Hand-over after the visit to a catalogue supplier of laboratory equipment.

They want an automated bench-top tissue slide stainer for hospital and university histology labs. Technicians now carry racks of slides through the baths by hand, which ties up a person and varies the timing. Expect 200 machines a year, installed by the labs themselves.

**Work**
- 21 stations: 18 reagents, two running-water washes and one warm-air dryer reaching 60 °C.
- Racks hold 30 slides to ISO 8037 (26 x 76 x 1 mm). Rated payload is 0.5 kg, rack included.
- Labs fill reagents with 350 to 500 mL. The least fill must wet the lower 50 mm of every slide. The most must not overflow with a full rack in it.
- Several racks run at once. A loaded rack must cross the whole machine within 5 s without swinging, an empty return may take 1.5 s, and raising or lowering 1 s.
- Protocols are set at the machine.

**Place**
- Closed, at most 1400 mm wide, 560 mm deep and 700 mm high, without plug and hoses. At most 100 kg dry.
- 230 V, at most 400 W. Water at up to 6 bar through G1/2. Waste leaves by a 25 mm hose.
- Xylene, alcohols and dilute acids are in daily use. Many benches have no extraction duct, so the machine must clean its own exhaust air.

**Safety**
- Users must see the racks, but must not be able to reach in while anything moves.
- The cover must stay open by itself.
- After a power cut nothing may drop, and the slides must be retrievable by hand at once.
- A spilled 500 mL bath must reach neither the bench nor the electrics.
- Live mains parts must be out of reach without a tool.

The designer's answer:

### What the rack and the baths demand

Thirty slides weigh 30 x 26 x 76 x 1 mm³ x 2.5 g/cm³ = 148 g. With a light rack and clinging liquid I expect 0.3 kg, inside the rated 0.5 kg. The worst load on the arm is a rack that jams while the lift pulls at its peak, 52 N.

A full rack displaces about 116 mL, so a reagent tank must hold 616 mL. At 350 mL the liquid must still stand high on the slides, which calls for a tank that fits closely round the rack.

### One row, not a ring

A tank rim is 46 mm wide and 164 mm long. Twenty-one of them in a ring at 46.5 mm pitch need an inner circumference of 976 mm, so an inner radius of 155 mm and an outer one of 319 mm. That is 638 mm across, too deep for 560 mm. Two rows would need a third driven axis. One row, with the dryer at its right end, is 950 mm from first station to last and fits the width, so two axes are enough.

### Getting the arm past the rear wall

Rails, belt and electronics belong behind a wall, away from vapour and splashes. If the lift also stood there, its arm would need a slot in the wall as long as the row and as high as the stroke. Instead the lift column stands in the chamber, 7 mm in front of the wall, and its carriage reaches under the wall to two rails 80 mm apart. Only a low gap stays open.

The stroke is 187 mm down and 4 mm up from the carrying height. Of this, 179 mm sets the rack on its seat and 8 mm frees the hooks.

### A hook without a wire

A motorised gripper would put a cable and an actuator over the solvent. Two fixed J-shaped hooks do the same work: set the rack down, drop 8 mm, step 20 mm aside, rise empty. The traverse has 1000 mm between its end stops, the last 12 mm at each end being the shock absorbers', so the side step fits at the last station too.

The price is gentle driving. The rack hangs on necks 8 mm wide, about 80 mm above its centre of mass, and starts to rock at 9.81 x 4/80 = 0.49 m/s². Loaded moves keep to 0.32 m/s²: 2 x √(0.95/0.32) = 3.4 s for the row.

### Traverse and lift drives

Carriage, column and arm are estimated at 4.9 kg. An empty return in 1.5 s needs 1.7 m/s², about 8 N, and peaks at 1.3 m/s. The closed-loop stepper gives 40 N up to 1.4 m/s through a 20-tooth HTD 5M pulley, and can run to 2 m/s.

A runaway at 2 m/s with a rack carries 0.5 x 5.4 x 2² = 10.8 J, and the motor's push adds 0.5 J. A 20 J hydraulic absorber stands at each end. An 8 mm aluminium plate leads its blow into the beam's screws, because the 2 mm end frame would bend.

The lift raises about 1.7 kg. At 2 m/s² that takes 1.7 x 11.8 = 20 N against 35 N rated. The stroke at 0.4 m/s lasts 0.187/0.4 + 0.4/2 = 0.67 s. A power-off brake holds the arm when the mains fails.

A 52 N jam at the front hook acts 347 mm ahead of the rear rail and loads the front rail with 52 x 347/80 = 226 N, which is light for size 15 rails. The rail beam is a 110 x 45 mm aluminium extrusion with milled seats.

### Tanks, water and spills

The reagent tank is 40 x 146 mm inside at the top, with 18 mm of sump below the rack's foot, and holds about 640 mL. It is moulded in PBT-GF30, which bears xylene; 3,600 a year justify the mould. The two wash tanks are moulded in PP. Water enters through their floors and leaves by overflow windows, 64 mm up the slides.

The deck is a stainless tray, raised at the front and both ends and dammed behind by two covers, that drains into a welded basin under the tanks. A reducer takes the 6 bar down to 3 or less, ahead of a normally closed valve. A float switch watches the basin. Basin and drain are TIG-welded, so the waste line has no hose joint inside the cabinet.

The dryer is a separate well with a 100 W self-limiting heater blowing in from its side, a removable wax tray and its own drain into the basin.

### Hood and air

The hood is folded 5052 sheet with an acrylic window. Two 80 N gas springs carry it. About half open, their lever is 63 mm: 2 x 80 x 0.063 = 10.1 N m, against some 7 N m of hood. With 60 N springs only 0.6 N m would be left over. Shut, the lever is 42 mm. If the compressed gas pushes a third harder, 2 x 107 x 0.042 = 9.0 N m stand against some 5.9 N m of hood, so the four magnets must hold (9.0 - 5.9)/0.24 = 13 N at the lip, besides the push of the foam seals. The springs stop the hood at 76.5 degrees.

A guard lock rated 500 N holds the hood during moves. It needs power to lock, so a mains failure releases it. Hood switch and lock contact each work a relay in the drives' supply.

A 120 mm fan draws chamber air through a carbon cassette in its own duct, so room air flows past the electrics towards the chamber and not back. Pulling out the cassette would bare the running fan, so a wire guard is screwed over its inlet. The guard's gaps are 6 mm wide and 13 mm from the blades; ISO 13857 asks for 10 mm. It costs some air flow.

### Sheet metal, and what is bought

At 200 machines a year, laser-cut and bent sheet suits cabinet, deck and brackets without tools of their own. It asks for straight bends and for clinch nuts or weld studs where the sheet is too thin to tap. Chamber wall, deck, basin and dryer are stainless. The end caps are vacuum-formed ABS, the arm's structure is milled 6061.

Bought are motors and drivers, rails, belts, absorbers, gas springs, guard lock, water fittings, fans, heater, power supply and a panel PC with an 8 inch touch screen.

### Cables and hoses

The control board, drivers and 24 V supply hang on a tray high in the rear bay. Signal and motor cables run down inside the right side panel, mains inside the left. The lift's four cables pass through a drag chain of 48 mm radius, 8.7 times the thickest. Water, waste and mains connect in a recess at the rear.

### Assembly and service

Plinth and floor come first, then the water and mains panel. The beam, with its rails and belt, is screwed to the left frame; the right frame is drawn up to the beam before it is screwed to the floor. Tray, chamber wall and lift column follow. The wet deck is built aside and slides in from the front. Front, hood and outer panels close the machine.

The front panel lifts off after two screws, for the screen, dryer and water tubes. The carbon cassette pulls out from the chamber without tools.

### Check against the brief

- **Stations and slides:** met, 18 + 2 + 1 stations and 30 slides. Several racks at once: one rack would miss this, so three are packed with each machine; the model shows one. To move a rack the arm needs an empty run, four lift strokes, two side steps and a loaded run, at most 1.5 + 4 x 0.67 + 2 x 0.22 + 3.4 = 8.0 s, so a rack may wait 16 s for the two others. Whether one arm can serve several in time for the labs' protocols is to be tested. Whether they want more than three is a question for the buyer.
- **Payload 0.5 kg:** met, 20 N needed of the lift's 35 N.
- **Fill:** 500 mL plus a rack is 616 of about 640 mL, met at rest; slopping while the rack is dipped is to be tested. At 350 mL I estimate 58 mm wetted; to be tested.
- **Times:** 3.4 s loaded and 0.67 s for the lift, met by calculation; the empty return has force to spare. Swinging is to be tested.
- **Dryer 60 °C:** to be tested.
- **Setting at the machine:** the touch screen is there for it; the protocol software isn't shown yet and must be tested.
- **Size:** met, 1250 x 502 x 600 mm over the rear screw heads.
- **Mass:** I aimed at 80 kg, but now estimate nearer 90 kg. Inside 100 kg; to be weighed.
- **Installation by the labs:** water, waste and mains connect at the rear. How some 90 kg gets onto the bench isn't shown; lifting points must be worked out.
- **Power:** the 350 W supply stays under 400 W if its efficiency is at least 87.5 %; to be tested.
- **Water and waste:** G1/2 inlet and 25 mm pipe, met; the inlet side at 6 bar is to be tested.
- **Chemicals and exhaust:** tank material chosen for them; filter performance and vapour level to be tested. There is no spigot for a lab duct.
- **View, locked cover, staying open, power cut:** provided by window, lock, springs and brake. The springs' margin is about 3 N m; that and the magnets' hold on the shut hood are to be tested. The rule against reaching in is missed in one case: after a power cut the lock opens while the carriage may still coast. Nor is it shown that no rack drops then: from 0.55 m/s an absorber stops the carriage at some 0.55²/(2 x 0.012) = 12.6 m/s², far above the 0.49 m/s² that rocks the rack. The buffering below must prevent both. By hand, a rack should come free when it is lifted 5 mm and the unbraked carriage pushed 20 mm aside; to be tested.
- **Spill:** to be tested with 500 mL. The gap for the column is guarded only by a low lip, 17.5 mm above the deck and 9.5 mm at the right; if liquid clears it, it must be raised.
- **Mains parts:** met, behind screwed covers.

Xylene splashes can mark the acrylic window and spoil the view of the racks. This stays open: the pane needs a xylene-proof coating or another material before release.

Trade-offs I accept: the comb's slots carry about 0.6 mL from bath to bath. Ten sheet parts need their edges brushed by hand.

I don't accept five like power plugs on the board. They could be swapped in service, and the heater could then run without its thermal cut-out. So each of the five is keyed differently.

To be done next. The model that follows doesn't have this yet, and it holds up its release:

Buffer the 24 V supply with capacitors, so that after a power cut the controller ends the move and the hood stays locked until the carriage stands, √(0.95/0.32) = 1.7 s at most. Their size is to be worked out. The slides then wait as long, and the buyer has to say whether that still counts as "at once".

design.py (build123d, millimetres) builds the pieces and their assembly, and ends with product, the parts list, where each made piece names the folder of its shop programs. Its other words: bodies: what moves as one, the first standing still; joins: how the copies of a body hold; joints: a tree, each at 0 in the pose drawn; stops: copies that meet at the end of a range; loops: pins that close a linkage; couples: gears, screws, belts and cables; followers: pushed along until they touch; cables: drawn only; order: each copy with the way it comes from, and how far; show: about six seconds of the product at work; slings: cloth or cord fast to two bodies; yearly: how many are made in a year; spec: the ratings, loads, sizes and flows of such a product; drives: what moves each axis; tools: tool points with their payload. Part 1 of 5:

FILE: design.py
"""Linear tissue slide stainer: 21 stations, a two-axis arm with a passive hook, a lifting hood."""

import math

from build123d import *


X, Y, Z = Vector(1, 0, 0), Vector(0, 1, 0), Vector(0, 0, 1)
UP, DOWN = (Align.CENTER, Align.CENTER, Align.MIN), (Align.CENTER, Align.CENTER, Align.MAX)
SIDES = (1, -1)  # right, left

# ---- Fasteners: ISO 273 clearance holes, coarse pitches, head sizes
CLEAR = {3: 3.4, 4: 4.5, 5: 5.5, 6: 6.6}
PITCH = {3: 0.5, 4: 0.7, 5: 0.8, 6: 1, 8: 1.25, 12: 1.75}
CAP_HEAD = {3: 5.5, 4: 7, 5: 8.5}  # ISO 4762
BUTTON_HEAD = {3: (5.7, 1.65), 4: (7.6, 2.2), 5: (9.5, 2.75)}  # ISO 7380
KEY = {3: 2.5, 4: 3, 5: 4}
NUT = {3: (5.5, 2.4), 4: (7, 3.2), 5: (8, 4.7), 6: (10, 5.2)}  # ISO 4032
THIN_NUT = {6: (10, 3), 8: (13, 4), 12: (18, 6)}  # ISO 4035
STUD_FLANGE = {3: 4.5, 4: 5.5}  # ISO 13918 PT
STUD_HOLE = {3: 4.8, 4: 5.8}  # clears the stud's flange
CLINCH = {3: (4.2, 6.3, 1.5), 4: (5.4, 7.9, 2), 5: (6.4, 8.7, 2)}  # self-clinching nuts: hole, body and its height
CLINCH_HOLE = {d: sizes[0] for d, sizes in CLINCH.items()}
STANDOFF_HOLE, INSERT_D, NUT_ROOM = 4.2, 5, 10
POST_HOLE, EDGE_HOLE, LEAD_IN, GROOVE_PLAY = 13, 16, 0.5, 0.1  # blind holes for M4 and M5; chamfers; play in locating grooves
G_EIGHTH, G_QUARTER, G_HALF = (9.73, 0.907), (13.16, 1.337), (20.96, 1.814)  # ISO 228 diameter and pitch

# ---- Cabinet
WIDTH, DEPTH, CABINET_H = 1250, 500, 550
FOOT_H, FOOT_D, FOOT_X = 20, 30, 532
TUBE, PLINTH_X, PLINTH_Y = 30, 610, 244
TUBE_WALL, TUBE_R, PLUG_T, RIVET_NUT_D, CROSS_TUBE_X = 2, 3, 2, 11, 350
BASE = FOOT_H + TUBE
TOP, FRONT, BACK = BASE + CABINET_H, -DEPTH / 2, DEPTH / 2
CREASE, LEAN, BROW_R = 264, 14, 25  # the front leans back above the crease
THICK, PANEL, THIN = 2, 1.5, 1.2  # sheet gauges
EDGE_BREAK = 0.3  # on the cut edges of the outer panels and of the drain
FLOOR = BASE + THICK
CAP_W, CAP_LOW, CAP_LEG_Y, CAP_RAKE, CAP_KNEE_R = 52, 399.5, -165, 20, 22
CAP_DRAFT, CAP_EDGE_R, CAP_CORNER_R = 3, 5.5, 9  # for the forming tool
CAP_SHEET, CAP_T = 3, 2.3  # before and after forming
CAP_GAP = 0.3  # the posts carry a cap, so that its trimmed rim stays clear of the frame
FRAME_OUT = WIDTH / 2 - CAP_W
FRAME_IN = FRAME_OUT - THICK
SKIN_X = FRAME_IN - 1  # half the width of every sheet that goes between the frames
SIDE_X = 617  # face of the grey side panel
FLANGE, FLANGE_X = 22, 560  # the frames' flanges and the line of their screws


def front_y(z):
    """The outer face of the leaning front at height z."""
    return FRONT + (z - CREASE) * math.tan(math.radians(LEAN))


def leg_y(z):
    """The raked rear edge of an end cap's leg at height z."""
    return CAP_LEG_Y + (z - BASE) * math.tan(math.radians(CAP_RAKE))


CAP_POSTS = [(-190, 285), (-112, 414), (20, 550), (215, 572)]  # y, z; all are reached from the chamber or the rear bay
PANEL_POSTS = [(-44, 286), (225, 345)]  # y, z
PANEL_PEGS, PEG_NECK, PEG_HEAD, PEG_SLIDE = [(-90, 110), (60, 200)], (5, 2.5), (9, 2), 8  # a side panel hooks into keyholes and slides forward
CAP_POST_D, PANEL_POST_D, PANEL_POST_L = 16, 10, SIDE_X - PANEL - FRAME_OUT
FRAME_FLOOR_Y = (-190, -90, 10, 85)
MOTOR_GATE = (116, 186, 174)  # y, y and z of the right frame's opening through which the traverse motor is changed
FRAME_REAR_Z, FRAME_STEP = (230, 400, 560), 166
TOP_STUD_Y, TOP_LIP, TOP_LIP_X = (150, 210), 20, 550

# ---- Front
FASCIA_TOP, FASCIA_R, LEFT_FASCIA_X, RIGHT_FASCIA_X = 213, 30, -381, -107
FASCIA_STUD_X, FASCIA_STUD_Z = (-545, -405, -75, 250, 545), (80, 185)
FRONT_Y = FRONT + THICK  # face of the grey front panel
FRONT_TOP, FRONT_LIP = 238, 18
FRONT_PIN, FRONT_FLANGE_TOP, FRONT_LIFT = (FRONT_Y + 13, 68), 196, 12  # the front stands over a pin in each frame, and lifts off it
CLEAT_X, CLEAT_Y, CLEAT_W, CLEAT_TOP = 558, -236.5, 15, FRONT_TOP - PANEL  # the two screws under the hood's lip that hold the front
NOTCH_X, NOTCH_W, NOTCH_H, NOTCH_DEPTH = 21, 87, 16, 15
NOTCH_R = (NOTCH_W ** 2 / 4 + NOTCH_H ** 2) / (2 * NOTCH_H)
NOTCH_Z = FRONT_TOP - NOTCH_H + NOTCH_R
RECESS_X, RECESS_W, RECESS_TOP, SCREEN_TILT = -244.5, 227, 188, 20
SCREEN_W, SCREEN_H, SCREEN_UP = 170, 96, 68  # the display, and its middle up the slope
SCREEN_STUDS = [(x, y) for x in (-102, 102) for y in (-40, 48)]
BEZEL_FOOT, GLASS_T, GLASS_GAP, GLASS_LAP, GLASS_ROOM = FLOOR + 1, 3, 0.7, 5, 1.5  # a 1 mm gasket lies in the gap
SEAL_L, SEAL_W, SEAL_T, SEAL_X, SEAL_Y = 360, 6, 4, 350, -239.5  # the shut hood squeezes it to 3
CATCH_D, CATCH_X = 10, (-545, -150, 150, 545)  # magnets under the hood's lip

# ---- Hood
HOOD_LOW, HOOD_REAR, HOOD_LIP, HOOD_BEND_R, HOOD_GAP = 241, -22, 16, 3, 2
WINDOW_X, SILL, WINDOW_REAR, WINDOW_R, WINDOW_TOP_R = 521, 316, -118, 28, 24
PANE_T, PANE_LAP, TAPE_T = 4, 14, 1  # the tape takes up the acrylic's growth with heat
HINGE = (-2, 587)  # y, z
RIB_X, RIB_T, RIB_DEPTH, RIB_BOSS_R = 560, 4, 18, 9.5
THROAT_R, THROAT_ANGLE, THROAT_CORNER_R = 24.5, 48, 6  # about the hinge, down from the front
PIN_D, PIN_L, BUSH_D, BUSH_PRESS, BUSH_FLANGE_T = 8, 13, 10, 0.04, 1
HINGE_BLOCK_L, HINGE_BLOCK_W, HINGE_SCREW_X = 42, 14, (-14, 14)
STRUT_TOP, STRUT_FOOT = (-55, 552), (-101, 386)  # ball centres, y and z
STRUT_OPEN, STRUT_STROKE, STRUT_BODY, STRUT_END, STRUT_RISE, STRUT_FORCE = 250, 80, 130, 16, 9, 80
STRUT_L = math.dist(STRUT_TOP, STRUT_FOOT)
HOOD_SWITCH = (-233, 276)  # y, z
LOCK_R, LOCK_ANGLE, LOCK_LOBE_R = 282, 45, 14  # the guard lock's key on the right rib, about the hinge
TONGUE_L, TONGUE_W, TONGUE_T, TONGUE_SCREWS = 44, 12, 2, 14  # the key
LOCK_ENTRY, LOCK_BOLT_AT, LOCK_SCREWS_AT, LOCK_GROMMET_AT = 19, 34, (54, 80), 106  # along the way that the key goes in, from its screws
LOCK_L, LOCK_W, LOCK_T, LOCK_LEAD, BOLT_D, BOLT_L, BOLT_STROKE = 70, 36, 24, 16, 5, 8, 6  # the lock; its lead leaves 16 off the frame


def about_hinge(radius, angle):
    """y, z at a radius from the hood's hinge; the angle runs down from the front."""
    return HINGE[0] - radius * math.cos(math.radians(angle)), HINGE[1] - radius * math.sin(math.radians(angle))


def strut_angle(length):
    """The angle at the hinge between the two balls of a gas spring of this length."""
    top, foot = math.dist(HINGE, STRUT_TOP), math.dist(HINGE, STRUT_FOOT)
    return math.degrees(math.acos((top ** 2 + foot ** 2 - length ** 2) / (2 * top * foot)))


def along_key(distance, across=0):
    """y, z from the middle of the key's screws; the key goes into its lock square to its radius about the hinge."""
    (y, z), sin, cos = about_hinge(LOCK_R + across, LOCK_ANGLE), math.sin(math.radians(LOCK_ANGLE)), math.cos(math.radians(LOCK_ANGLE))
    return y + distance * sin, z - distance * cos


KEY_SCREWS, LOCK_SCREWS = [along_key(0, s * TONGUE_SCREWS / 2) for s in SIDES], [along_key(distance) for distance in LOCK_SCREWS_AT]
HINGE_SCREWS = [(HINGE[0] + x, HINGE[1]) for x in HINGE_SCREW_X]
HOOD_OPEN = strut_angle(STRUT_OPEN) - strut_angle(STRUT_L)  # the gas springs run out through their oil cushions and are the stop

# ---- Chamber and deck
WALL_Y, WALL_LOW = 99, 262
WALL_SCREW_Z, WALL_SCREW_Y, WALL_STUD_Z = (300, 430, 560), WALL_Y + 13, (284, 576)
ANGLE_STUD_X, ANGLE_END = 558, 10  # wall and tray lie face-on on an angle at each frame, whose holes or theirs take up the width
DECK, DECK_X, DECK_FRONT, DECK_REAR = 256.5, 569, -226, 33
DECK_RAMP, DECK_RIM, APRON_X, APRON_H, HEM_H = 12, 9, 545, 42, 12  # the deck is a spill tray
COVER_X, COVER_FRONT, COVER_SEAM, LIP_RUN, LIP_TOP, LOW_LIP_TOP, LIP_Y = DECK_X - 3.5, 11, 318.5, 18, 274, 266, 42
LID_W, LID_L, LID_H, LID_SHEET, LID_T, LID_DRAFT = 140, 159, 14, 2, 1.7, 5
LID_TRIM = 0.1  # what trimming leaves on the lid's rim
LID_RECESS, LID_RECESS_Y = (110, 24, 1.5), 59  # a sunk panel along its rear edge
LAMP_Y, LAMP_Z, LAMP_L, LAMP_SCREWS = 56, 575, 64, 44

# ---- Stations
ROW_Y, FIRST_X, TANK_PITCH, DRYER_X = -88, -503.5, 46.5, 447
STATIONS = [FIRST_X + k * TANK_PITCH for k in range(20)]
WASH_X = [STATIONS[7], STATIONS[11]]
REAGENT_X = [x for x in STATIONS if x not in WASH_X]
TANK_W, TANK_L, TANK_DEPTH, TANK_T, TANK_R, TANK_DRAFT = 40, 146, 100, 1.8, 4, 1  # inside, down to the rack's foot
SUMP, LEDGE = 18, 5  # a reagent tank goes on below the rack, which stands on its ribs' ledges: it holds about 640 mL, enough for 500 and a full rack
RIM_W, RIM_L, RIM_T, MOUTH_FLARE = 46, 164, 2.5, 2.2
ROOT_R = TANK_T / 2  # where the rim meets the wall, and the handle the rim
SHUT_OFF = 4  # degrees that the handle's sides and the overflows' outer faces lean, where the mould's core shuts on its cavity
HANDLE_W, HANDLE_H, HANDLE_REACH, HANDLE_LEAN = 26, 17.5, 19, 3  # at a tank's front; its rear rim is lifted through a notch in the deck
SEAT, GUIDE_T, GUIDE_H, GUIDE_PITCH = (30, 124.8), 1.3, 30, (6, 60)  # the room that a tank's ribs leave for the rack's foot
OVERFLOW_W, OVERFLOW_H, SOCKET_Y, SOCKET_D, SOCKET_L = 24, 28, -45, 12.2, 10  # wash tanks
TANK_FLOOR = DECK + RIM_T - TANK_DEPTH
SLOT_W, SLOT_L, SLOT_TOOTH = 45, 151, 7  # a tank's place in the deck's window, where the round under its rim centres it, and the teeth between two
FINGER_Y, SPILL_D, SPILL_Y, LAST_SPILL_X = 9, 5, -172.5, 398  # the notches behind the tanks and the drain holes before them, all over the basin
BASIN_X, BASIN_Y, BASIN_W, BASIN_Z, BASIN_LIP, BASIN_FOOT_W = (-540, 404), -83, 186, 122, 19, 316
BASIN_TOP, BASIN_SCREW_Y, BASIN_FOOT_Y, BASIN_FOOT_X = DECK - PANEL, 103, 151, 12  # the feet's screws stand clear of the deck above
DECK_SCREW_X, COVER_STUD_X = (-470, -100, 130, 340), (-520, -240, 40, 290, 360, 530)
RACK_SENSORS = [(STATIONS[3], -205), (STATIONS[19], -205)]  # load and unload
RACK_SENSOR_SCREWS = 30  # the sensors, the deck's screws and its covers are bedded in sealant
DRYER_MOUTH, DRYER_LUG_X, DRYER_LUG_Y, DRYER_WASHER = (45, 147), 43, 45, 0.8
KERB, KERB_T, KERB_R, KERB_H = (50, 150), 1.5, 3, 8  # keeps what is spilt on the deck out of the dryer's mouth
DRYER_W, DRYER_L, WELL_X = 66, TANK_L + 2 * TANK_T, DRYER_X + 9  # the well reaches under the deck on the heater's side, out of the drips
WAX_T, WAX_FLOOR, WAX_LEAN, WAX_SIDE_H, WAX_END_H, WAX_STOP = 1, (31, 128.6), 20, 15, 21, (20.5, 40)  # the dryer's wax tray
DRYER_LOW, DRYER_TOP = TANK_FLOOR - WAX_T, DECK - PANEL - DRYER_WASHER
WELL_DRAIN_X, WELL_DRAIN_Z, WELL_DRAIN_END = 477, 146, 402  # the well drains into the basin, from 18 under the heater's slots
WELL_DRAIN_D, WELL_DRAIN_BORE, WELL_DRAIN_HOLE = 12, 10, 16
HEATER_Z, HEATER_STUD_Y, CUTOUT_Z, CUTOUT_PITCH, PROBE_Y = 191, 66, 230, 24, 34

# ---- Water
WATER_X, WATER_Z, SERVICE_Y, SERVICE_STEP, SERVICE_LIP = sum(WASH_X) / 2, 93, 216, 142, 120
SERVICE_SCREW_X, SERVICE_SCREW_Y, LIP_SCREW_X, LIP_SCREW_Z = (-350, -150, 100, 400), PLINTH_Y - TUBE / 2, (-300, 0, 300), 129
REDUCER_L, REDUCER_W, BONNET, VALVE_L, VALVE_LIFT, VALVE_SEAT, STREET_REACH = 44, 30, (24, 1.5), 48, 10, 7, 13
WATER_TUBE_D, WATER_BORE, PORT_REACH, PORT_DEPTH, ELBOW_H = 8, 6, 23.5, 16, 15  # push-in fittings
VALVE_Y, VALVE_X = SERVICE_Y - PANEL - REDUCER_W / 2, WATER_X + ELBOW_H + VALVE_L / 2  # the water runs along the service panel toward -x
REDUCER_X = VALVE_X + (VALVE_L + REDUCER_L) / 2
NIPPLE_X = REDUCER_X + REDUCER_L / 2 + STREET_REACH
SPIGOT_D, SPIGOT_BODY, SPIGOT_TOP, SPIGOT_RING_Z, RING_GROOVE = 12, 16, 156, 151.5, (9, 2.65)
SPIGOT_LOW, SPIGOT_LEAD = WATER_Z + ELBOW_H, (0.7, 1.5)
NOSE_D, NOSE_TOP, JET_D, JET_Z = 9, 165, 1.5, 162  # the spigot's shut nose stands through the tank's floor; its two jets pass 3.6 L/min at 3 bar
DRAIN_X, DRAIN_Z, DRAIN_D, DRAIN_BORE, DRAIN_END, DRAIN_HOLE = 190, 76, 25, 22, 246, 32  # takes a 25 mm hose outside the cabinet
FLOAT_Y, FLOAT_Z, FLOAT_HOLE, FLOAT_SEAL = -3, 145, 12.2, (1.5, 1.2)  # in the basin's right end, behind the tanks; the seal as sold and as squeezed
FLOAT_DROP = 15  # degrees that the dry float hangs; it has switched when it lies level

# ---- Rails, motors and belts
RAIL_W, RAIL_H, RAIL_PITCH, RAIL_SINK = 15, 15, 60, 5.3  # size 15 profile rail
BLOCK_W, BLOCK_L, BLOCK_H, BLOCK_HOLES, BLOCK_PITCH = 34, 61.4, 28, 26, 64
MOTOR, MOTOR_HOLES, MOTOR_PILOT, MOTOR_SHAFT, MOTOR_FLANGE = 56.4, 47.14, 38.1, 21, 5  # NEMA 23
TRAVERSE_MOTOR_L, LIFT_MOTOR_L, BRAKE_L, ENCODER_L, SHAFT_D, SHAFT_FLAT = 76, 56, 25, 18, 8, 3.5
PULLEY_GAP, SLEEVE_D, SLEEVE_BORE, IDLER_SLOT, PILOT_BORE = 2, 8, 5.2, 8, MOTOR_PILOT + 0.1
HTD5 = dict(pitch=5, teeth=20, width=15, land=0.572, back=1.168, tooth=(1.45, 0.8, 1.94), groove=(3.1, 2.15), flange=(36, 1.5), face=17, hub=(23, 8),
            bearing=(22, 7, 12.5), lift=4, reach=16, anchor=40, heel=1.6, screw_y=12)  # traverse belt drive
HTD3 = dict(pitch=3, teeth=24, width=9, land=0.381, back=0.799, tooth=(0.85, 0.45, 1.15), groove=(1.8, 1.3), flange=(26, 1.2), face=10.3, hub=(16, 7.5),
            bearing=(16, 5, 10.6), lift=2.85, reach=20.15, anchor=36, heel=1.1, screw_y=10)  # lift belt drive
ANCHOR_T, ANCHOR_SCREWS, ANCHOR_HOLE = 12, 12, 12


def pitch_r(belt):
    return belt["pitch"] * belt["teeth"] / (2 * math.pi)


def belt_rise(belt):
    """From a motor's flange to the middle of its belt."""
    return PULLEY_GAP + belt["hub"][1] + belt["flange"][1] + belt["face"] / 2


# ---- Traverse
BEAM_Y, BEAM_W, BEAM_TOP, BEAM_H, BEAM_DECK, BEAM_LEG, SEAT_DEPTH = 153, 110, 159, 45, 9, 10, 1
BEAM_UNDER, RAIL_Z = BEAM_TOP - BEAM_DECK, BEAM_TOP - SEAT_DEPTH
RAIL_Y, RAIL_L = (BEAM_Y - 40, BEAM_Y + 40), 1130
RAIL_HOLES_X = [k * RAIL_PITCH for k in range(-9, 10)]
BEAM_SCREWS = [(BEAM_Y + s * (BEAM_W - BEAM_LEG) / 2, z) for s in SIDES for z in (124, 149)]
PULLEY_X, LIMIT_X, LIMIT_Y, SENSOR_SCREWS, LIMIT_LEAD_X, LEAD_HOLE = 540, 495, 158, 19, 476.5, 8  # a limit trips 1.5 past the first station and stays dark to the end
TRAVEL, BUFFER_H, BUFFER_STUD, SHAFT_SLOT = 1000, 10, 10, 9
# A shock absorber at each end takes the carriage at full speed and full thrust (11.3 J) in the last 12 of its travel, with about 1200 N; its body is the end stop.
ABSORBER, ABSORBER_L, ABSORBER_STROKE, ABSORBER_ROD, ABSORBER_HOLE = (14, 1.5), 67, 12, 5, 16
ABSORBER_NOTCH, ABSORBER_NOTCH_W = 16, 20  # in each end of the carriage
ANVIL_T, ANVIL_W, ANVIL_LEG, ANVIL_LOW, ANVIL_SHOULDER, ANVIL_TOP = 8, 116, 21, 116, 182, 210  # the absorber's plate leads its blow into the beam's screws
TRAVERSE_BELT_Z = BEAM_UNDER + belt_rise(HTD5)
TENSION_L, TENSION_W, TENSION_H, TENSION_TAIL, JACK_HOLE = 32, 20, 14, 10, 16
CARRIAGE_X, CARRIAGE_T, CARRIAGE_Y = 18, 10, (91, 214)  # its middle from the arm's
CARRIAGE_Z, CARRIAGE_L = RAIL_Z + BLOCK_H, 122
ABSORBER_X = (TRAVEL + CARRIAGE_L) / 2 - ABSORBER_NOTCH  # its end stop
CARRIAGE_TOP, CARRIAGE_MID = CARRIAGE_Z + CARRIAGE_T, CARRIAGE_Z + CARRIAGE_T / 2
COUNTERBORE_D, COUNTERBORE_H = 8, 4.5
BLOCK_X = [CARRIAGE_X + s * BLOCK_PITCH / 2 for s in SIDES]
BLOCK_SCREWS = [(x + a * BLOCK_HOLES / 2, y + b * BLOCK_HOLES / 2) for x in BLOCK_X for y in RAIL_Y for a in SIDES for b in SIDES]
TRAVERSE_LAND_Y = BEAM_Y - pitch_r(HTD5) + HTD5["land"]
VANE_T, VANE_L, VANE_W, VANE_BLADE, VANE_H, VANE_SCREWS, VANE_SCREW_Y = 1, 26, 17, 16, 14, 16, 11
CHAIN_Y, CHAIN_W, CHAIN_H, CHAIN_R, CHAIN_TAB, CHAIN_SCREWS = 231, 25, 16, 48, 18, 12  # the radius is 8.7 times the thickest cable
CHAIN_FIXED_X, CHAIN_BEND_X, CHAIN_HEAD_X = 10, -26, 24  # its head from the arm's middle
CHAIN_Z = SERVICE_STEP + CHAIN_H / 2 + CHAIN_R
BRACKET_X, BRACKET_TOE, BRACKET_TOP, BRACKET_SCREWS = (8, 56), 196, CHAIN_Z + CHAIN_R - CHAIN_H / 2, [(14, 203), (50, 203)]
CHAIN_CLIP_Y, STEP_CLIP_X, HEAD_CLIP_X, RISER_CLIP = 224, (420, 38), 49, (16, 223)  # screws of the clips that hold the cables at both ends of the chain and behind the lift motor

# ---- Lift; x is measured from the arm's middle
ARM_X = DRYER_X
COLUMN_Y, COLUMN_T, COLUMN_LOW, COLUMN_TOP, COLUMN_X, COLUMN_FOOT_X = 84, 8, 178, 560, (-22, 56), (-42, 68)
STOP_X, STOP_W, STOP_T, STOP_FOOT, STOP_SCREWS, STOP_SCREW_Z = -1, 32, 3, 23, 18, 13  # the lift's two stops
COLUMN_BACK, COLUMN_SHOULDER, COLUMN_SCREW_X = COLUMN_Y + COLUMN_T, 280, [STOP_X - STOP_SCREWS / 2, STOP_X + STOP_SCREWS / 2, BLOCK_X[0]]
LIFT_BELT_X, LIFT_MOTOR_Z, LIFT_IDLER_Z, LIFT_ANCHOR_Z = 38, 227, 512, 459.5
LIFT_BELT_Y, LIFT_LAND_X = COLUMN_BACK - belt_rise(HTD3), LIFT_BELT_X + pitch_r(HTD3) - HTD3["land"]
LIFT_RAIL_Z, LIFT_RAIL_L, LIFT_BLOCK_Z = 370, 330, (428, 428 + BLOCK_PITCH)
LIFT_RAIL_HOLES = [(k - 2.5) * RAIL_PITCH for k in range(6)]
LIFT_DOWN, LIFT_UP, LIFT_BUFFER_Y, LIFT_BUFFER_D = 187, 4, 51.5, 10  # the hooks go 8 below a standing rack
NUT_GROOVE = (14, 8.2, 2.5)  # holds the idler's nut: centres, width, depth
HOME_X, HOME_Z, LIFT_VANE_Z = 22.5, 544, 534  # trips 2 above the carrying height and 2 under the buffer
LEAD_X, LEAD_LOW, LEAD_GROOVE = -16.5, 204, (3.4, 3.4)  # the home switch's lead lies sunk in the column's back: width, depth
STRIP_X, STRIP_LOW, STRIP_T, STRIP_SCREW_X, STRIP_SCREW_Z = (-21.5, -4), 222, 1, -9, (240, 340, 440, 535)  # the strip that covers it
GUSSET_X, GUSSET_T, GUSSET_H, GUSSET_L, GUSSET_TOE, GUSSET_SCREW_Y, GUSSET_SCREW_Z = -32, 10, 58, 51, 10, 137, (215, 238)
SLIDER_T, SLIDER_X, SLIDER_Z, SLIDER_GROOVE = 8, (-20, 50), (401, 548), 2
STOP_Z = (SLIDER_Z[0] - LIFT_DOWN - BUFFER_H, SLIDER_Z[1] + LIFT_UP + BUFFER_H + STOP_T)  # their upper faces
SLIDER_BACK = COLUMN_Y - BLOCK_H
SLIDER_Y = SLIDER_BACK - SLIDER_T
SLIDER_SCREWS = [(a * BLOCK_HOLES / 2, z + b * BLOCK_HOLES / 2) for z in LIFT_BLOCK_Z for a in SIDES for b in SIDES]

# ---- Arm, hooks and rack
ARM_W, ARM_H, ARM_TOP, ARM_FRONT, ARM_SKIN = 46, 24, 544, -162, 1
SPAR_W, SPAR_H, SPAR_FRONT, SPAR_SCREWS = 32, 20, -158, 17  # the beam inside the cover
SPAR_TOP = ARM_TOP - ARM_SKIN
SPAR_LOW, SPAR_MID = SPAR_TOP - SPAR_H, SPAR_TOP - SPAR_H / 2
SPAR_POCKET, SPAR_POCKET_Y, ARM_STUD_Y = (22, 104, 12), -80, (-115, -45)
RACK_LOW, RACK_L, RACK_H, RACK_T = 338, 124, 130, 1.5
RACK_OUTLINE = [(14.5, 0, 1), (17.5, 39, 20), (17.5, 70, 4), (10, 90, 40), (4, 119, 10)]  # half width, height, radius
RACK_WINDOW, RACK_REACH, RACK_LIP, RACK_NECK = (12, 6, 48), 9, 11, 122
NECK_SLOT, NECK_SLOT_AT, NECK_SLOT_LEAN = (24, 1.5), (2.5, 101), 4
COMB_X, COMB_Z, COMB_SCREW = (8, 17), (37, 67), (11.5, 55.5)
SLIDES, SLIDE_PITCH, SLIDE_SLOT, SLIDE_W = 30, 3.3, 1.5, 26.6  # for ISO 8037 slides, 26 x 76 x 1
TOOTH_REACH, TOOTH_H, TOOTH_Z = 2, 4, (39.5, 64.5)  # two rows of round-ended teeth hold 1.7 of a slide's edge
RACK_RAIL, RACK_RAIL_X = 8, 10.5
COMB_PILOT, RAIL_PILOT = (2.2, 9), (1.7, 9)  # for the tapping screws
HOOK_T, HOOK_W, HOOK_FOOT, HOOK_SCREWS, HOOK_SCREW_Y, HOOK_JAW = 3, 29, 20, 16, 13, 2.5
HOOK_Y = [ROW_Y + s * (RACK_L + RACK_REACH) / 2 - HOOK_T / 2 for s in SIDES]  # in the middle of the necks' channels, with 3 to spare each way
HOOK_DROP = SPAR_LOW - (RACK_LOW + RACK_H - RACK_T)  # from the beam down to the seat

# ---- Rear bay
TRAY_Y, TRAY_Z, TRAY_SCREW_Z, TRAY_STUD_Z = 130, (330, 565), (360, 535), (380, 515)
TRAY_FACE, TRAY_SCREW_Y, TRAY_LIPS = TRAY_Y + PANEL, TRAY_Y + 13, (42, 14)  # the lower lip carries the cable clips
SUPPLY_AT, SUPPLY_HOLES, SUPPLY_PLATE, SUPPLY_PLATE_HOLES = (-390, 470), (150, 50), (170, 146), (150, 130)
BOARD_AT, BOARD_SIZE, BOARD_T, STANDOFF_L = (-90, 470), (240, 110), 1.6, 10
BOARD_HOLES = [(u, v) for u in (-115, 0, 115) for v in (-50, 50)]
STANDOFFS = [(BOARD_AT[0] + u, BOARD_AT[1] + v) for u, v in BOARD_HOLES]
DRIVERS_AT, DRIVER_HOLES = [(150, 480), (300, 480)], 112  # traverse, lift
FAN_AT, FAN, FAN_T, FAN_HOLES, FAN_THROAT = (482, 458), 120, 38, 105, 112
FILTER, FILTER_T, FILTER_Y, FILTER_STOP_Z, FILTER_SEAL_T = (120, 180), 50, 102, 75, 3  # the carbon cassette
DUCT, DUCT_T, DUCT_REAR = (124, 184), 1, 209  # inside
GUARD_WIRE, GUARD_PITCH = 1.5, 7.5  # the fan guard's rings leave gaps of 6
VENT_AT, REAR_LOW, REAR_TOP = (-390, 470), SERVICE_LIP, 583
INLET_AT, INLET_CUT, INLET_SCREWS = (-480, 84), (47.5, 27.5), 40  # IEC 60320 C14
EARTH_X, EARTH_Z, FLOOR_EARTH, REAR_EARTH = (-435, -410, -360), 100, (-380, 130), (-240, 410)  # studs for the inlet's earth, the supply and the chassis
MAINS_COVER_X, MAINS_COVER_Y, MAINS_COVER_TOP, MAINS_COVER_FOOT = (-515, -395), 140, 112, 16
MAINS_GROMMET, MAINS_GROMMET_HOLE = (-501.5, 60.5), 11  # x, z
P_CLIP = {25: (12, 1.4, 20.5, 26.5, 5), 12: (10, 1.2, 14, 19, 4), 10: (10, 1.2, 13, 18, 4), 7: (10, 1.2, 11.5, 16.5, 4)}  # by bundle: width, band, screw and end from its axis, thread
CLIP_HOLE, CLIP_GAP = {4: 4.4, 5: 5.3}, 0.2
TRAY_CLIP_X, BEAM_CLIP_X, MAINS_CLIP_X, FLOOR_CLIP = (70, 250, 480), (260, -20, -280), (-500, -340), (-490, 104)
TRAY_CLIP_Y, BEAM_CLIP_Z = 164.5, 122  # their screws
GROMMETS = [(185, 316), (60, 92)]  # y, z of the harness's ways through each end frame
GROMMET_HOLE, CHAIN_GROMMET, CHAIN_GROMMET_HOLE, SWITCH_GROMMET, SMALL_GROMMET_HOLE = 40, (224, 174), 20, (-205, 150), 8
LAMP_GROMMET_X, LOCK_GROMMETS = 538, [(-185, 150), along_key(LOCK_GROMMET_AT)]
SIGNAL_PLUGS = ("brake", "home", "right limit", "left limit", "hood", "load", "unload", "float", "probe", "valve", "blower", "screen")
BOARD_PLUGS = {"supply": (111, 36), "cut-out": (30, 47), "heater": (14, 47), "traverse power": (-111, 36), "lift power": (-111, 20), "traverse signals": (-113, 0), "lift signals": (-113, -24),
               "left lamp": (113, 4), "right lamp": (113, -10), "exhaust": (113, -24), "lock": (95, -48), **{name: (13 * k - 77 + 11 * (k > 5), -48) for k, name in enumerate(SIGNAL_PLUGS)}}


# ---- Modelling helpers
def at(point, z_dir=Z, x_dir=None):
    """A place whose z points along z_dir."""
    return Location(Plane(point, z_dir=z_dir, x_dir=x_dir) if x_dir else Plane(point, z_dir=z_dir))


def square(x, y, pitch, across=None):
    """The four corners of a hole pattern about x, y."""
    return [(x + a * pitch / 2, y + b * (across or pitch) / 2) for a in SIDES for b in SIDES]


def outline(points):
    """A face through points; a third number rounds that corner."""
    if sum(a[0] * b[1] - b[0] * a[1] for a, b in zip(points, points[1:] + points[:1])) < 0:
        points = points[::-1]
    with BuildSketch() as face:
        Polygon(*[p[:2] for p in points], align=None)
        for x, y, r in (p for p in points if len(p) > 2):
            fillet(face.vertices().sort_by_distance((x, y, 0))[0], r)
    return face.sketch


def fold(points, t, r=None):
    """The section of a folded sheet that lies to the left of points; a third number is that bend's own inside radius."""
    ways = [(Vector(b[:2]) - Vector(a[:2])).normalized() for a, b in zip(points, points[1:])]
    near, far = [], []
    for p, before, after in zip(points, ways[:1] + ways, ways + ways[-1:]):
        q = Vector(p[:2]) + Z.cross(before + after) * (t / (1 + before.dot(after)))
        turn, inside = before.cross(after).Z, p[2] if len(p) > 2 else r or t
        near.append((*p[:2], inside + t * (turn > 0)) if abs(turn) > 1e-6 else p[:2])
        far.append((q.X, q.Y, inside + t * (turn < 0)) if abs(turn) > 1e-6 else (q.X, q.Y))
    return outline(near + far[::-1])


def flange(start, end, inward, rise, leg, t):
    """A flange bent square from a plate; start to end is its outer corner."""
    start, end = sorted((Vector(start), Vector(end)), key=lambda p: p.dot(inward.cross(rise)))
    with BuildPart() as part:
        with BuildSketch(Plane(start, x_dir=inward, z_dir=inward.cross(rise))):
            add(fold([(0, leg), (0, 0), (2 * t + 1, 0)], t))
        extrude(amount=(end - start).length)
    return part.part


def rod(points, along, d, length, mode=Mode.ADD):
    """Cylinders that start at points."""
    with Locations(*[at(p, along) for p in points]):
        Cylinder(d / 2, length, align=UP, mode=mode)


def bore(points, along, d, depth):
    """Holes that start at points."""
    rod(points, along, d, depth, Mode.SUBTRACT)


def block(x, y, z, mode=Mode.ADD):
    """A box between two values of each of x, y and z."""
    with Locations((sum(x) / 2, sum(y) / 2, sum(z) / 2)):
        Box(*[abs(b - a) for a, b in (x, y, z)], mode=mode)


def span(middle, size):
    return middle - size / 2, middle + size / 2


def turned(profile):
    """A solid of revolution about z through (radius, z) points."""
    with BuildPart() as part:
        with BuildSketch(Plane.XZ):
            add(outline(profile))
        revolve(axis=Axis.Z)
    return part.part


def hexagon(across_flats, low, high, mode=Mode.ADD):
    with BuildSketch(Plane.XY.offset(low), mode=Mode.PRIVATE) as face:
        RegularPolygon(across_flats / 2, 6, major_radius=False)
    extrude(face.sketch, amount=high - low, mode=mode)


def brushed(sheet, t, lips=(0, 0, 0)):
    """A panel whose cut edges are broken on both faces. Screw holes and bend reliefs stay square, and so do the ends of lips that reach into the cabinet along the axis lips."""
    with BuildPart() as panel:
        add(sheet)
        normals = {}
        for face in panel.faces():
            for edge in face.edges():
                normals.setdefault(edge, []).append(face.normal_at(edge @ 0.5))
        cut = [edge for edge, (first, *others) in normals.items() if others and abs(first.dot(others[0])) < 0.9 and edge.length > 2 * t]
        cut = [edge for edge in cut if not (edge.is_closed and edge.radius < NUT_ROOM / 2) and edge.bounding_box().size.dot(Vector(lips)) < 0.01]
        chamfer(cut, EDGE_BREAK)
    return panel.part


def mirrored(right):
    with BuildPart() as left:
        add(right)
        mirror(about=Plane.YZ, mode=Mode.REPLACE)
    return left.part


def facing_rear(y):
    """The plane at y, with x and z as its axes; it extrudes toward the front."""
    return Plane.XZ.offset(-y)


SCREEN_PLACE = at((RECESS_X, FRONT_Y, BEZEL_FOOT), Vector(0, -math.cos(math.radians(SCREEN_TILT)), math.sin(math.radians(SCREEN_TILT))), X) * Location((0, SCREEN_UP, -PANEL))


# ---- Plinth and frames
def square_tube(length):
    with BuildPart() as tube:
        with BuildSketch(Plane.YZ):
            RectangleRounded(TUBE, TUBE, TUBE_R)
            RectangleRounded(TUBE - 2 * TUBE_WALL, TUBE - 2 * TUBE_WALL, TUBE_R - TUBE_WALL, mode=Mode.SUBTRACT)
        extrude(amount=length / 2, both=True)
    return tube.part


def make_plinth_side_tube():
    return square_tube(2 * (PLINTH_Y - PLUG_T))


def make_plinth_cross_tube():  # one under each end frame and one under the basin
    with BuildPart() as tube:
        add(square_tube(2 * (PLINTH_Y - TUBE)))
        bore([(y, 0, TUBE / 2) for y in FRAME_FLOOR_Y], -Z, NUT_ROOM, TUBE_WALL)  # room for the floor's nuts
    return tube.part


def make_plinth_long_tube():
    with BuildPart() as tube:
        add(square_tube(2 * (PLINTH_X - TUBE)))
        bore([(s * FOOT_X, 0, -TUBE / 2) for s in SIDES], Z, RIVET_NUT_D, TUBE_WALL)
        bore([(x, 0, TUBE / 2) for x in SERVICE_SCREW_X], -Z, NUT_ROOM, TUBE_WALL)  # room for the floor's nuts
        bore(BASIN_NUT_ROOMS, -Z, NUT_ROOM, TUBE_WALL)
    return tube.part


FRAME_FEET = [(s * FLANGE_X, y) for s in SIDES for y in FRAME_FLOOR_Y]
SERVICE_FEET = [(x, SERVICE_SCREW_Y) for x in SERVICE_SCREW_X]
BASIN_FEET = [(x + s * BASIN_FOOT_X, BASIN_Y + t * BASIN_FOOT_Y) for x, s in zip(BASIN_X, SIDES) for t in SIDES]
BASIN_NUT_ROOMS = [(x, y + PLINTH_Y - TUBE / 2, TUBE / 2) for x, y in BASIN_FEET if y < BASIN_Y]
MAINS_COVER_FEET = [(x - s * (MAINS_COVER_FOOT / 2 + 1), (MAINS_COVER_Y + SERVICE_Y) / 2) for x, s in zip(MAINS_COVER_X, SIDES)]
FLOOR_NUTS = [*FRAME_FEET, *SERVICE_FEET, *BASIN_FEET, *MAINS_COVER_FEET, FLOOR_CLIP]


def floor_sheet():
    with BuildPart() as floor:
        with BuildSketch(Plane.XY.offset(BASE)):
            add(outline([(s * FRAME_OUT, y, 2) for s, y in ((1, FRONT + 4), (1, BACK - THIN), (-1, BACK - THIN), (-1, FRONT + 4))]))
            with Locations(*FLOOR_NUTS):
                Circle(CLINCH_HOLE[4] / 2, mode=Mode.SUBTRACT)
            with Locations((DRYER_X + 20, ROW_Y)), GridLocations(1, 14, 1, 9):
                SlotOverall(70, 6, mode=Mode.SUBTRACT)  # air for the dryer
        extrude(amount=THICK)
    return floor.part


def make_floor():
    return brushed(floor_sheet(), THICK)


def end_frame(side):
    """The chamber's side wall, as on the right; the holes that only one side has go by side."""
    t, inset = THICK, 3.5
    rear, top, low, (gate_front, gate_rear, gate_top) = BACK - THIN, TOP - PANEL, FLOOR + 2 * t, MOTOR_GATE
    gate = [(gate_front, low), (gate_front, gate_top, 6), (gate_rear, gate_top, 6), (gate_rear, low)] * (side > 0)
    edge = [(FRONT + inset, low), *gate, (rear, low), (rear, FRAME_STEP), (rear - 2 * t, FRAME_STEP), (rear - 2 * t, top - 2 * t), (10, top - 2 * t), (10, TOP - inset),
            (front_y(TOP - inset) + inset, TOP - inset, BROW_R - inset), (FRONT + inset, CREASE)]
    holes = [(CLEAR[4], [*CAP_POSTS, *PANEL_POSTS, *LOCK_SCREWS * (side > 0), *[(WALL_SCREW_Y, z) for z in WALL_SCREW_Z], *[(TRAY_SCREW_Y, z) for z in TRAY_SCREW_Z]]),
             (CLEAR[5], [*HINGE_SCREWS, *BEAM_SCREWS]), (CLEAR[6], [STRUT_FOOT]), (CLEAR[3], [(y, LAMP_Z) for y in span(LAMP_Y, LAMP_SCREWS)]),
             (ABSORBER_HOLE, [(BEAM_Y, CARRIAGE_MID)]), (GROMMET_HOLE, GROMMETS), (PEG_HEAD[0] + 1, [(y + PEG_SLIDE, z) for y, z in PANEL_PEGS])]
    holes += [(CHAIN_GROMMET_HOLE, [CHAIN_GROMMET]), (SMALL_GROMMET_HOLE, [SWITCH_GROMMET, *LOCK_GROMMETS]), (8.4, [HOOD_SWITCH])] if side > 0 else [(CLEAR[5], [(BEAM_Y, BEAM_UNDER - TENSION_H / 2)])]
    with BuildPart() as frame:
        with BuildSketch(Plane.YZ.offset(FRAME_IN)):
            add(outline(edge))
            for d, points in holes:
                with Locations(*points):
                    Circle(d / 2, mode=Mode.SUBTRACT)
            with Locations(*[(y + PEG_SLIDE / 2, z) for y, z in PANEL_PEGS]):
                SlotCenterToCenter(PEG_SLIDE, PEG_NECK[0] + 0.4, mode=Mode.SUBTRACT)
        extrude(amount=t)
        add(flange((FRAME_OUT, -215, FLOOR), (FRAME_OUT, gate_front - 4, FLOOR), Z, -X, FLANGE, t))
        add(flange((FRAME_OUT, 16, top), (FRAME_OUT, 230, top), -Z, -X, FLANGE, t))
        add(flange((FRAME_OUT, rear, FRAME_STEP + 6), (FRAME_OUT, rear, REAR_TOP - 8), -Y, -X, FLANGE, t))
        bore([(FLANGE_X, y, FLOOR) for y in FRAME_FLOOR_Y], Z, CLEAR[4], t)
        bore([(FLANGE_X, y, top) for y in TOP_STUD_Y], -Z, STUD_HOLE[4], t)
        bore([(FLANGE_X, rear, z) for z in FRAME_REAR_Z], -Y, CLINCH_HOLE[4], t)
    return frame.part


def make_right_end_frame():
    return end_frame(1)


def make_left_end_frame():
    return mirrored(end_frame(-1))


def make_front_cleat():  # spot-welded to an end frame, which lies toward +x; the origin is its screw's
    reach = FRAME_IN - CLEAT_X
    with BuildPart() as cleat:
        with BuildSketch(Plane.XZ):
            add(fold([(reach, -FLANGE), (reach, 0), (-8, 0)], THICK))
        extrude(amount=CLEAT_W / 2, both=True)
        bore([(0, 0, 0)], -Z, CLINCH_HOLE[4], THICK)
    return cleat.part


# ---- End caps and panels
def cap_body(wall=0, past=0):
    """The right end cap's outer shape, or with wall the room inside it, which reaches past the rim."""
    rim = [(FRONT, BASE, CAP_CORNER_R), (CAP_LEG_Y, BASE, CAP_CORNER_R), (leg_y(CAP_LOW), CAP_LOW, CAP_KNEE_R), (BACK, CAP_LOW, CAP_CORNER_R),
           (BACK, TOP, CAP_CORNER_R), (front_y(TOP), TOP, BROW_R), (FRONT, CREASE, 20)]
    slope = math.tan(math.radians(CAP_DRAFT))
    with BuildPart() as body:
        with BuildSketch(Plane.YZ.offset(FRAME_OUT + CAP_GAP - past)):
            add(outline(rim))
            if wall or past:
                offset(amount=past * slope - wall)
        extrude(amount=CAP_W - CAP_GAP - wall + past, taper=CAP_DRAFT)
        fillet(body.faces().sort_by(Axis.X)[-1].edges(), CAP_EDGE_R - wall)
    return body.part


def make_right_end_cap():
    with BuildPart() as cap:
        add(cap_body())
        add(cap_body(CAP_T, 1), mode=Mode.SUBTRACT)
    return cap.part


def make_left_end_cap():
    return mirrored(make_right_end_cap())


def make_cap_post():  # bonded into an end cap, with a brass insert
    with BuildPart() as post:
        Cylinder(CAP_POST_D / 2, CAP_W - CAP_T, align=UP)
        bore([(0, 0, 0)], Z, INSERT_D, POST_HOLE)
    return post.part

def right_side_panel_sheet():
    t, tuck = PANEL, 1.6  # the face reaches under the cap's drafted edge
    top, low, rear = CAP_LOW + tuck, BASE + 2 * t, BACK - 2 * t
    with BuildPart() as panel:
        with BuildSketch(Plane.YZ.offset(SIDE_X - t)):
            add(outline([(leg_y(low) - tuck, low), (rear, low), (rear, top), (leg_y(top) - tuck, top, CAP_KNEE_R + tuck)]))
        extrude(amount=t)
        add(flange((SIDE_X, CAP_LEG_Y + 2, BASE), (SIDE_X, rear - 2, BASE), Z, -X, SIDE_X - FRAME_OUT - 0.5, t))
        add(flange((SIDE_X, BACK, low + 2), (SIDE_X, BACK, CAP_LOW - 0.5), -Y, -X, SIDE_X - FRAME_OUT, t))
    return panel.part


def make_right_side_panel():
    return brushed(right_side_panel_sheet(), PANEL)


def make_left_side_panel():
    return mirrored(make_right_side_panel())


def make_panel_post():  # welded into a side panel
    with BuildPart() as post:
        Cylinder(PANEL_POST_D / 2, PANEL_POST_L, align=UP)
        bore([(0, 0, 0)], Z, 4, POST_HOLE)  # M4
    return post.part


PEG_L = PANEL_POST_L + PEG_NECK[1] + PEG_HEAD[1]


def make_panel_peg():  # welded into a side panel; its neck slides into a keyhole of the frame
    neck, head, under = PEG_NECK[0] / 2, PEG_HEAD[0] / 2, PEG_L - PEG_HEAD[1]
    return turned([(0, 0), (PANEL_POST_D / 2, 0), (PANEL_POST_D / 2, PANEL_POST_L), (neck, PANEL_POST_L), (neck, under), (head, under), (head, PEG_L - LEAD_IN), (head - LEAD_IN, PEG_L), (0, PEG_L)])


def top_cover_sheet():
    t, front = PANEL, HOOD_REAR + HOOD_GAP
    with BuildPart() as cover:
        with BuildSketch(Plane.YZ):
            add(fold([(BACK, REAR_TOP + 1), (BACK, TOP), (front + 2 * t, TOP)], t))
        extrude(amount=FRAME_OUT - 0.5, both=True)
        add(flange((-TOP_LIP_X, front, TOP), (TOP_LIP_X, front, TOP), Y, -Z, TOP_LIP, t))  # stiffens the free edge
    return cover.part


def make_top_cover():
    return brushed(top_cover_sheet(), PANEL, lips=Z)


REAR_SCREWS = [(s * FLANGE_X, z) for s in SIDES for z in FRAME_REAR_Z]


def rear_panel_sheet():
    t, top, half = THIN, REAR_TOP - 2 * THIN, FRAME_OUT - 0.5
    with BuildPart() as panel:
        with BuildSketch(facing_rear(BACK)):
            add(outline([(-half, REAR_LOW, 2), (half, REAR_LOW, 2), (half, top, 2), (-half, top, 2)]))
            for d, points in ((CLEAR[4], REAR_SCREWS), (CLEAR[3], [(x, LIP_SCREW_Z) for x in LIP_SCREW_X])):
                with Locations(*points):
                    Circle(d / 2, mode=Mode.SUBTRACT)
            for dz in range(-48, 49, 8):  # the fan's grille
                with Locations((FAN_AT[0], FAN_AT[1] + dz)):
                    SlotOverall(round(2 * math.sqrt((FAN_THROAT / 2) ** 2 - dz ** 2)), 5, mode=Mode.SUBTRACT)
            with Locations(VENT_AT), GridLocations(14, 1, 14, 1):
                SlotOverall(90, 5, rotation=90, mode=Mode.SUBTRACT)  # air for the supply
        extrude(amount=t)
        add(flange((-540, BACK, REAR_TOP), (540, BACK, REAR_TOP), -Z, -Y, 16, t))
    return panel.part


def make_rear_panel():
    return brushed(rear_panel_sheet(), THIN, lips=Y)


CHAIN_FEET = [(CHAIN_FIXED_X + CHAIN_TAB / 2, y) for y in span(CHAIN_Y, CHAIN_SCREWS)]
STEP_CLIPS = [(x, CHAIN_CLIP_Y) for x in STEP_CLIP_X]


def service_panel_sheet():  # carries water, drain and mains in a recess; the drag chain runs on its step
    t, rear = PANEL, BACK - THIN
    with BuildPart() as panel:
        with BuildSketch(Plane.YZ):
            add(fold([(SERVICE_Y + 22, FLOOR + t), (SERVICE_Y, FLOOR + t), (SERVICE_Y, SERVICE_STEP - t), (rear - t, SERVICE_STEP - t), (rear - t, SERVICE_LIP)], t))
        extrude(amount=SKIN_X, both=True)
        with BuildSketch(facing_rear(SERVICE_Y)):
            with Locations(INLET_AT):
                RectangleRounded(*INLET_CUT, 1.5)
                with Locations((0, INLET_SCREWS / 2), (0, -INLET_SCREWS / 2)):
                    Circle(CLINCH_HOLE[3] / 2)
            with Locations((NIPPLE_X, WATER_Z)):
                Circle(8)  # leaves room for how far the elbow screws in
            with Locations((REDUCER_X, WATER_Z)):
                Circle(BONNET[0] / 2 + 0.25)
            with Locations((DRAIN_X, DRAIN_Z)):
                Circle(DRAIN_HOLE / 2)
        extrude(amount=t, mode=Mode.SUBTRACT)
        bore([(x, y, FLOOR) for x, y in SERVICE_FEET], Z, CLEAR[4], t)
        for d, points in ((3, CHAIN_FEET), (4, STEP_CLIPS)):
            bore([(x, y, SERVICE_STEP) for x, y in points], -Z, CLINCH_HOLE[d], t)
        bore([(x, rear, LIP_SCREW_Z) for x in LIP_SCREW_X], -Y, CLINCH_HOLE[3], t)
    return panel.part


def make_service_panel():
    return brushed(service_panel_sheet(), PANEL)


def make_mains_cover():  # shuts the inlet's terminals in against hands and spray
    t, (left, right), top, rear = THIN, MAINS_COVER_X, MAINS_COVER_TOP, SERVICE_Y - PANEL - 0.5
    with BuildPart() as cover:
        with BuildSketch(facing_rear(rear)):
            add(fold([(right + MAINS_COVER_FOOT, FLOOR + t), (right, FLOOR + t), (right, top), (left, top), (left, FLOOR + t), (left - MAINS_COVER_FOOT, FLOOR + t)], t))
        extrude(amount=rear - MAINS_COVER_Y - 2 * t)
        add(flange((left + 2 * t + 0.3, MAINS_COVER_Y, top), (right - 2 * t - 0.3, MAINS_COVER_Y, top), Y, -Z, top - FLOOR - 0.3, t))
        block((left + 0.3, right - 0.3), (MAINS_COVER_Y, MAINS_COVER_Y + t), (FLOOR + 0.3, top - 3 * t))  # closes the corners
        bore([(x, y, FLOOR) for x, y in MAINS_COVER_FEET], Z, CLEAR[4], t)
        bore([(MAINS_GROMMET[0], MAINS_COVER_Y, MAINS_GROMMET[1])], Y, MAINS_GROMMET_HOLE, t)
    return cover.part


# ---- Front
FASCIA_STUDS = [(x, z) for x in FASCIA_STUD_X for z in FASCIA_STUD_Z]


def front_panel_sheet():  # comes off by itself, for the screen, the dryer and the water tubes
    t, top, half = PANEL, FRONT_TOP - 2 * PANEL, SKIN_X - 2 * PANEL
    with BuildPart() as panel:
        with BuildSketch(facing_rear(FRONT_Y + t)):
            add(outline([(-half, BASE), (half, BASE), (half, top), (-half, top)]))
            with Locations((RECESS_X, BASE)):
                Rectangle(RECESS_W, 2 * (RECESS_TOP - BASE), mode=Mode.SUBTRACT)
            with Locations((NOTCH_X, NOTCH_Z)):
                Circle(NOTCH_R, mode=Mode.SUBTRACT)  # finger notch
            with Locations(*FASCIA_STUDS):
                Circle(STUD_HOLE[4] / 2, mode=Mode.SUBTRACT)
        extrude(amount=t)
        for s, x in zip(SIDES, span(NOTCH_X, NOTCH_W)[::-1]):
            add(flange((x, FRONT_Y, FRONT_TOP), (s * (half - 1), FRONT_Y, FRONT_TOP), -Z, Y, FRONT_LIP, t))
            add(flange((s * SKIN_X, FRONT_Y, FLOOR + 8), (s * SKIN_X, FRONT_Y, FRONT_FLANGE_TOP), -s * X, Y, FLANGE, t))
            block((s * half, s * SKIN_X), (FRONT_Y, FRONT_Y + t), (FRONT_FLANGE_TOP + t, top))
            bore([(s * CLEAT_X, CLEAT_Y, FRONT_TOP)], -Z, CLEAR[4], t)
        with BuildSketch(Plane.YZ), Locations((FRONT_PIN[0], FRONT_PIN[1] - FRONT_LIFT / 2)):
            SlotCenterToCenter(FRONT_LIFT, STUD_HOLE[4], rotation=90)
        extrude(amount=FRAME_IN, both=True, mode=Mode.SUBTRACT)
    return panel.part


def make_front_panel():
    return brushed(front_panel_sheet(), PANEL, lips=Y)


def make_finger_cup():  # bonded behind the notch
    face = FRONT_Y + PANEL
    with BuildPart() as cup:
        block(span(NOTCH_X, NOTCH_W + 13), (face, face + NOTCH_DEPTH + 3), (FRONT_TOP - NOTCH_H - 7, FRONT_TOP - 2 * PANEL))
        bore([(NOTCH_X, face, NOTCH_Z)], Y, 2 * NOTCH_R, NOTCH_DEPTH)
    return cup.part


RECESS_BACK = FRONT_Y + (RECESS_TOP - BEZEL_FOOT) * math.tan(math.radians(SCREEN_TILT))


def screen_bezel_sheet():
    with BuildPart() as bezel:
        with BuildSketch(Plane.YZ.offset(RECESS_X)):
            add(fold([(FRONT_Y + PANEL, RECESS_TOP), (RECESS_BACK, RECESS_TOP), (FRONT_Y, BEZEL_FOOT)], PANEL))
        extrude(amount=RECESS_W / 2, both=True)
        with BuildSketch(Plane(SCREEN_PLACE)):
            RectangleRounded(SCREEN_W, SCREEN_H, 1)
        extrude(amount=PANEL, mode=Mode.SUBTRACT)
    return bezel.part


def make_screen_bezel():
    return brushed(screen_bezel_sheet(), PANEL)


def make_bezel_cheek():
    with BuildPart() as cheek:
        with BuildSketch(Plane.YZ):
            add(outline([(FRONT_Y + PANEL, BEZEL_FOOT), (FRONT_Y + 6, BEZEL_FOOT), (RECESS_BACK + 7, RECESS_TOP + 4, 2), (FRONT_Y + PANEL, RECESS_TOP + 4)]))
        extrude(amount=PANEL / 2, both=True)
    return cheek.part


def fascia(inner, outer):
    with BuildPart() as plate:
        with BuildSketch(facing_rear(FRONT_Y)):
            add(outline([(inner, BASE, 1), (outer, BASE, 1), (outer, FASCIA_TOP, 1), (inner, FASCIA_TOP, FASCIA_R)]))
        extrude(amount=THICK)
    return plate.part


def make_left_fascia():
    return fascia(LEFT_FASCIA_X, 1 - FRAME_OUT)


def right_fascia_sheet():
    return fascia(RIGHT_FASCIA_X, FRAME_OUT - 1)


def make_right_fascia():
    return brushed(right_fascia_sheet(), THICK)


# ---- Hood
def inside_front(depth, z):
    """y at height z, depth inside the leaning front."""
    return front_y(z) + depth / math.cos(math.radians(LEAN))


def wrap_opening(half, low, rear, low_r, rear_r):
    """What cuts an opening with round corners that runs up the leaning front and over the brow."""
    slope = Plane((0, front_y(low), low), x_dir=X, z_dir=(0, -math.cos(math.radians(LEAN)), math.sin(math.radians(LEAN))))
    with BuildPart() as cutter:
        with BuildSketch(slope):
            add(outline([(-half, 0, low_r), (half, 0, low_r), (half, TOP - low + 20), (-half, TOP - low + 20)]))
        extrude(amount=20, both=True)
        with BuildSketch(Plane.XY.offset(TOP)):
            add(outline([(-half, front_y(TOP)), (half, front_y(TOP)), (half, rear, rear_r), (-half, rear, rear_r)]))
        extrude(amount=20, both=True)
    return cutter.part


def hood_sheet():
    with BuildPart() as hood:
        with BuildSketch(Plane.YZ):
            add(fold([(HOOD_REAR, TOP), (front_y(TOP), TOP, BROW_R - THICK), (FRONT, CREASE), (FRONT, HOOD_LOW), (FRONT + HOOD_LIP, HOOD_LOW)], THICK, HOOD_BEND_R))
        extrude(amount=SKIN_X, both=True)
        add(wrap_opening(WINDOW_X, SILL, WINDOW_REAR, WINDOW_R, WINDOW_TOP_R), mode=Mode.SUBTRACT)
    return hood.part


def make_hood():
    return brushed(hood_sheet(), THICK)


def window_layer(depth, t):
    """A sheet that laps the window's opening, depth inside the hood's outer face."""
    top, low = TOP - depth, SILL - PANE_LAP
    with BuildPart() as layer:
        with BuildSketch(Plane.YZ):
            add(fold([(WINDOW_REAR + PANE_LAP, top), (inside_front(depth, top), top, BROW_R - depth - t), (inside_front(depth, low), low)], t))
        extrude(amount=WINDOW_X + PANE_LAP, both=True)
    return layer.part


def make_window():
    return window_layer(THICK + TAPE_T, PANE_T)


def make_window_tape():
    with BuildPart() as tape:
        add(window_layer(THICK, TAPE_T))
        add(wrap_opening(WINDOW_X + 1, SILL - 1, WINDOW_REAR + 1, WINDOW_R, WINDOW_TOP_R), mode=Mode.SUBTRACT)
    return tape.part


def make_hood_rib():  # stiffens the hood's end and is its gooseneck hinge
    top, low, deep = TOP - THICK, HOOD_LOW + THICK, THICK + RIB_DEPTH
    hy, hz = HINGE
    with BuildPart() as rib:
        with BuildSketch(Plane.YZ):
            add(outline([(FRONT + THICK, low, 4), (FRONT + deep, low, 2), (FRONT + deep, CREASE - 2), (inside_front(deep, TOP - deep), TOP - deep, 12), (-115, TOP - deep, 20),
                         (STRUT_TOP[0] - 6, STRUT_TOP[1] - 11, 12), (hy + 2, hz - 42, 20), (hy + 16, hz - 20, 20), (hy + RIB_BOSS_R, hz), HINGE, (HOOD_REAR - 5, top),
                         (inside_front(THICK, top), top, BROW_R - THICK), (FRONT + THICK, CREASE - 0.25)]))
            with BuildSketch(mode=Mode.PRIVATE) as throat:  # room for the top cover's edge
                with Locations(HINGE):
                    Circle(THROAT_R)
                add(outline([HINGE, about_hinge(60, THROAT_ANGLE), about_hinge(60, -60)]), mode=Mode.INTERSECT)
                fillet(throat.vertices().sort_by(Axis.Y)[0], THROAT_CORNER_R)
            add(throat.sketch, mode=Mode.SUBTRACT)
            with Locations(HINGE):
                Circle(RIB_BOSS_R)
                Circle(BUSH_D / 2, mode=Mode.SUBTRACT)
            with Locations(along_key(0)):
                Circle(LOCK_LOBE_R)
            with Locations(*KEY_SCREWS):
                Circle(CLEAR[4] / 2, mode=Mode.SUBTRACT)
            with Locations(STRUT_TOP):
                Circle(3, mode=Mode.SUBTRACT)  # M6
            with Locations(HOOD_SWITCH):
                Circle(3.1, mode=Mode.SUBTRACT)  # for the magnet
        extrude(amount=RIB_T / 2, both=True)
    return rib.part


HINGE_BLOCK_T = FRAME_IN - RIB_X - RIB_T - BUSH_FLANGE_T - 0.3
HINGE_PIN_D = PIN_D - 0.08


def make_hinge_block():
    with BuildPart() as hinge:
        Box(HINGE_BLOCK_L, HINGE_BLOCK_W, HINGE_BLOCK_T, align=UP)
        fillet(hinge.edges().filter_by(Axis.Z), 4)
        rod([(0, 0, 0)], Z, HINGE_PIN_D, PIN_L)
        chamfer(hinge.edges().group_by(Axis.Z)[-1], LEAD_IN)
        bore([(x, 0, 0) for x in HINGE_SCREW_X], Z, 5, HINGE_BLOCK_T)
    return hinge.part


# ---- Chamber wall and electronics tray
DUCT_X, DUCT_Z = span(FAN_AT[0], DUCT[0]), span(FAN_AT[1], DUCT[1])
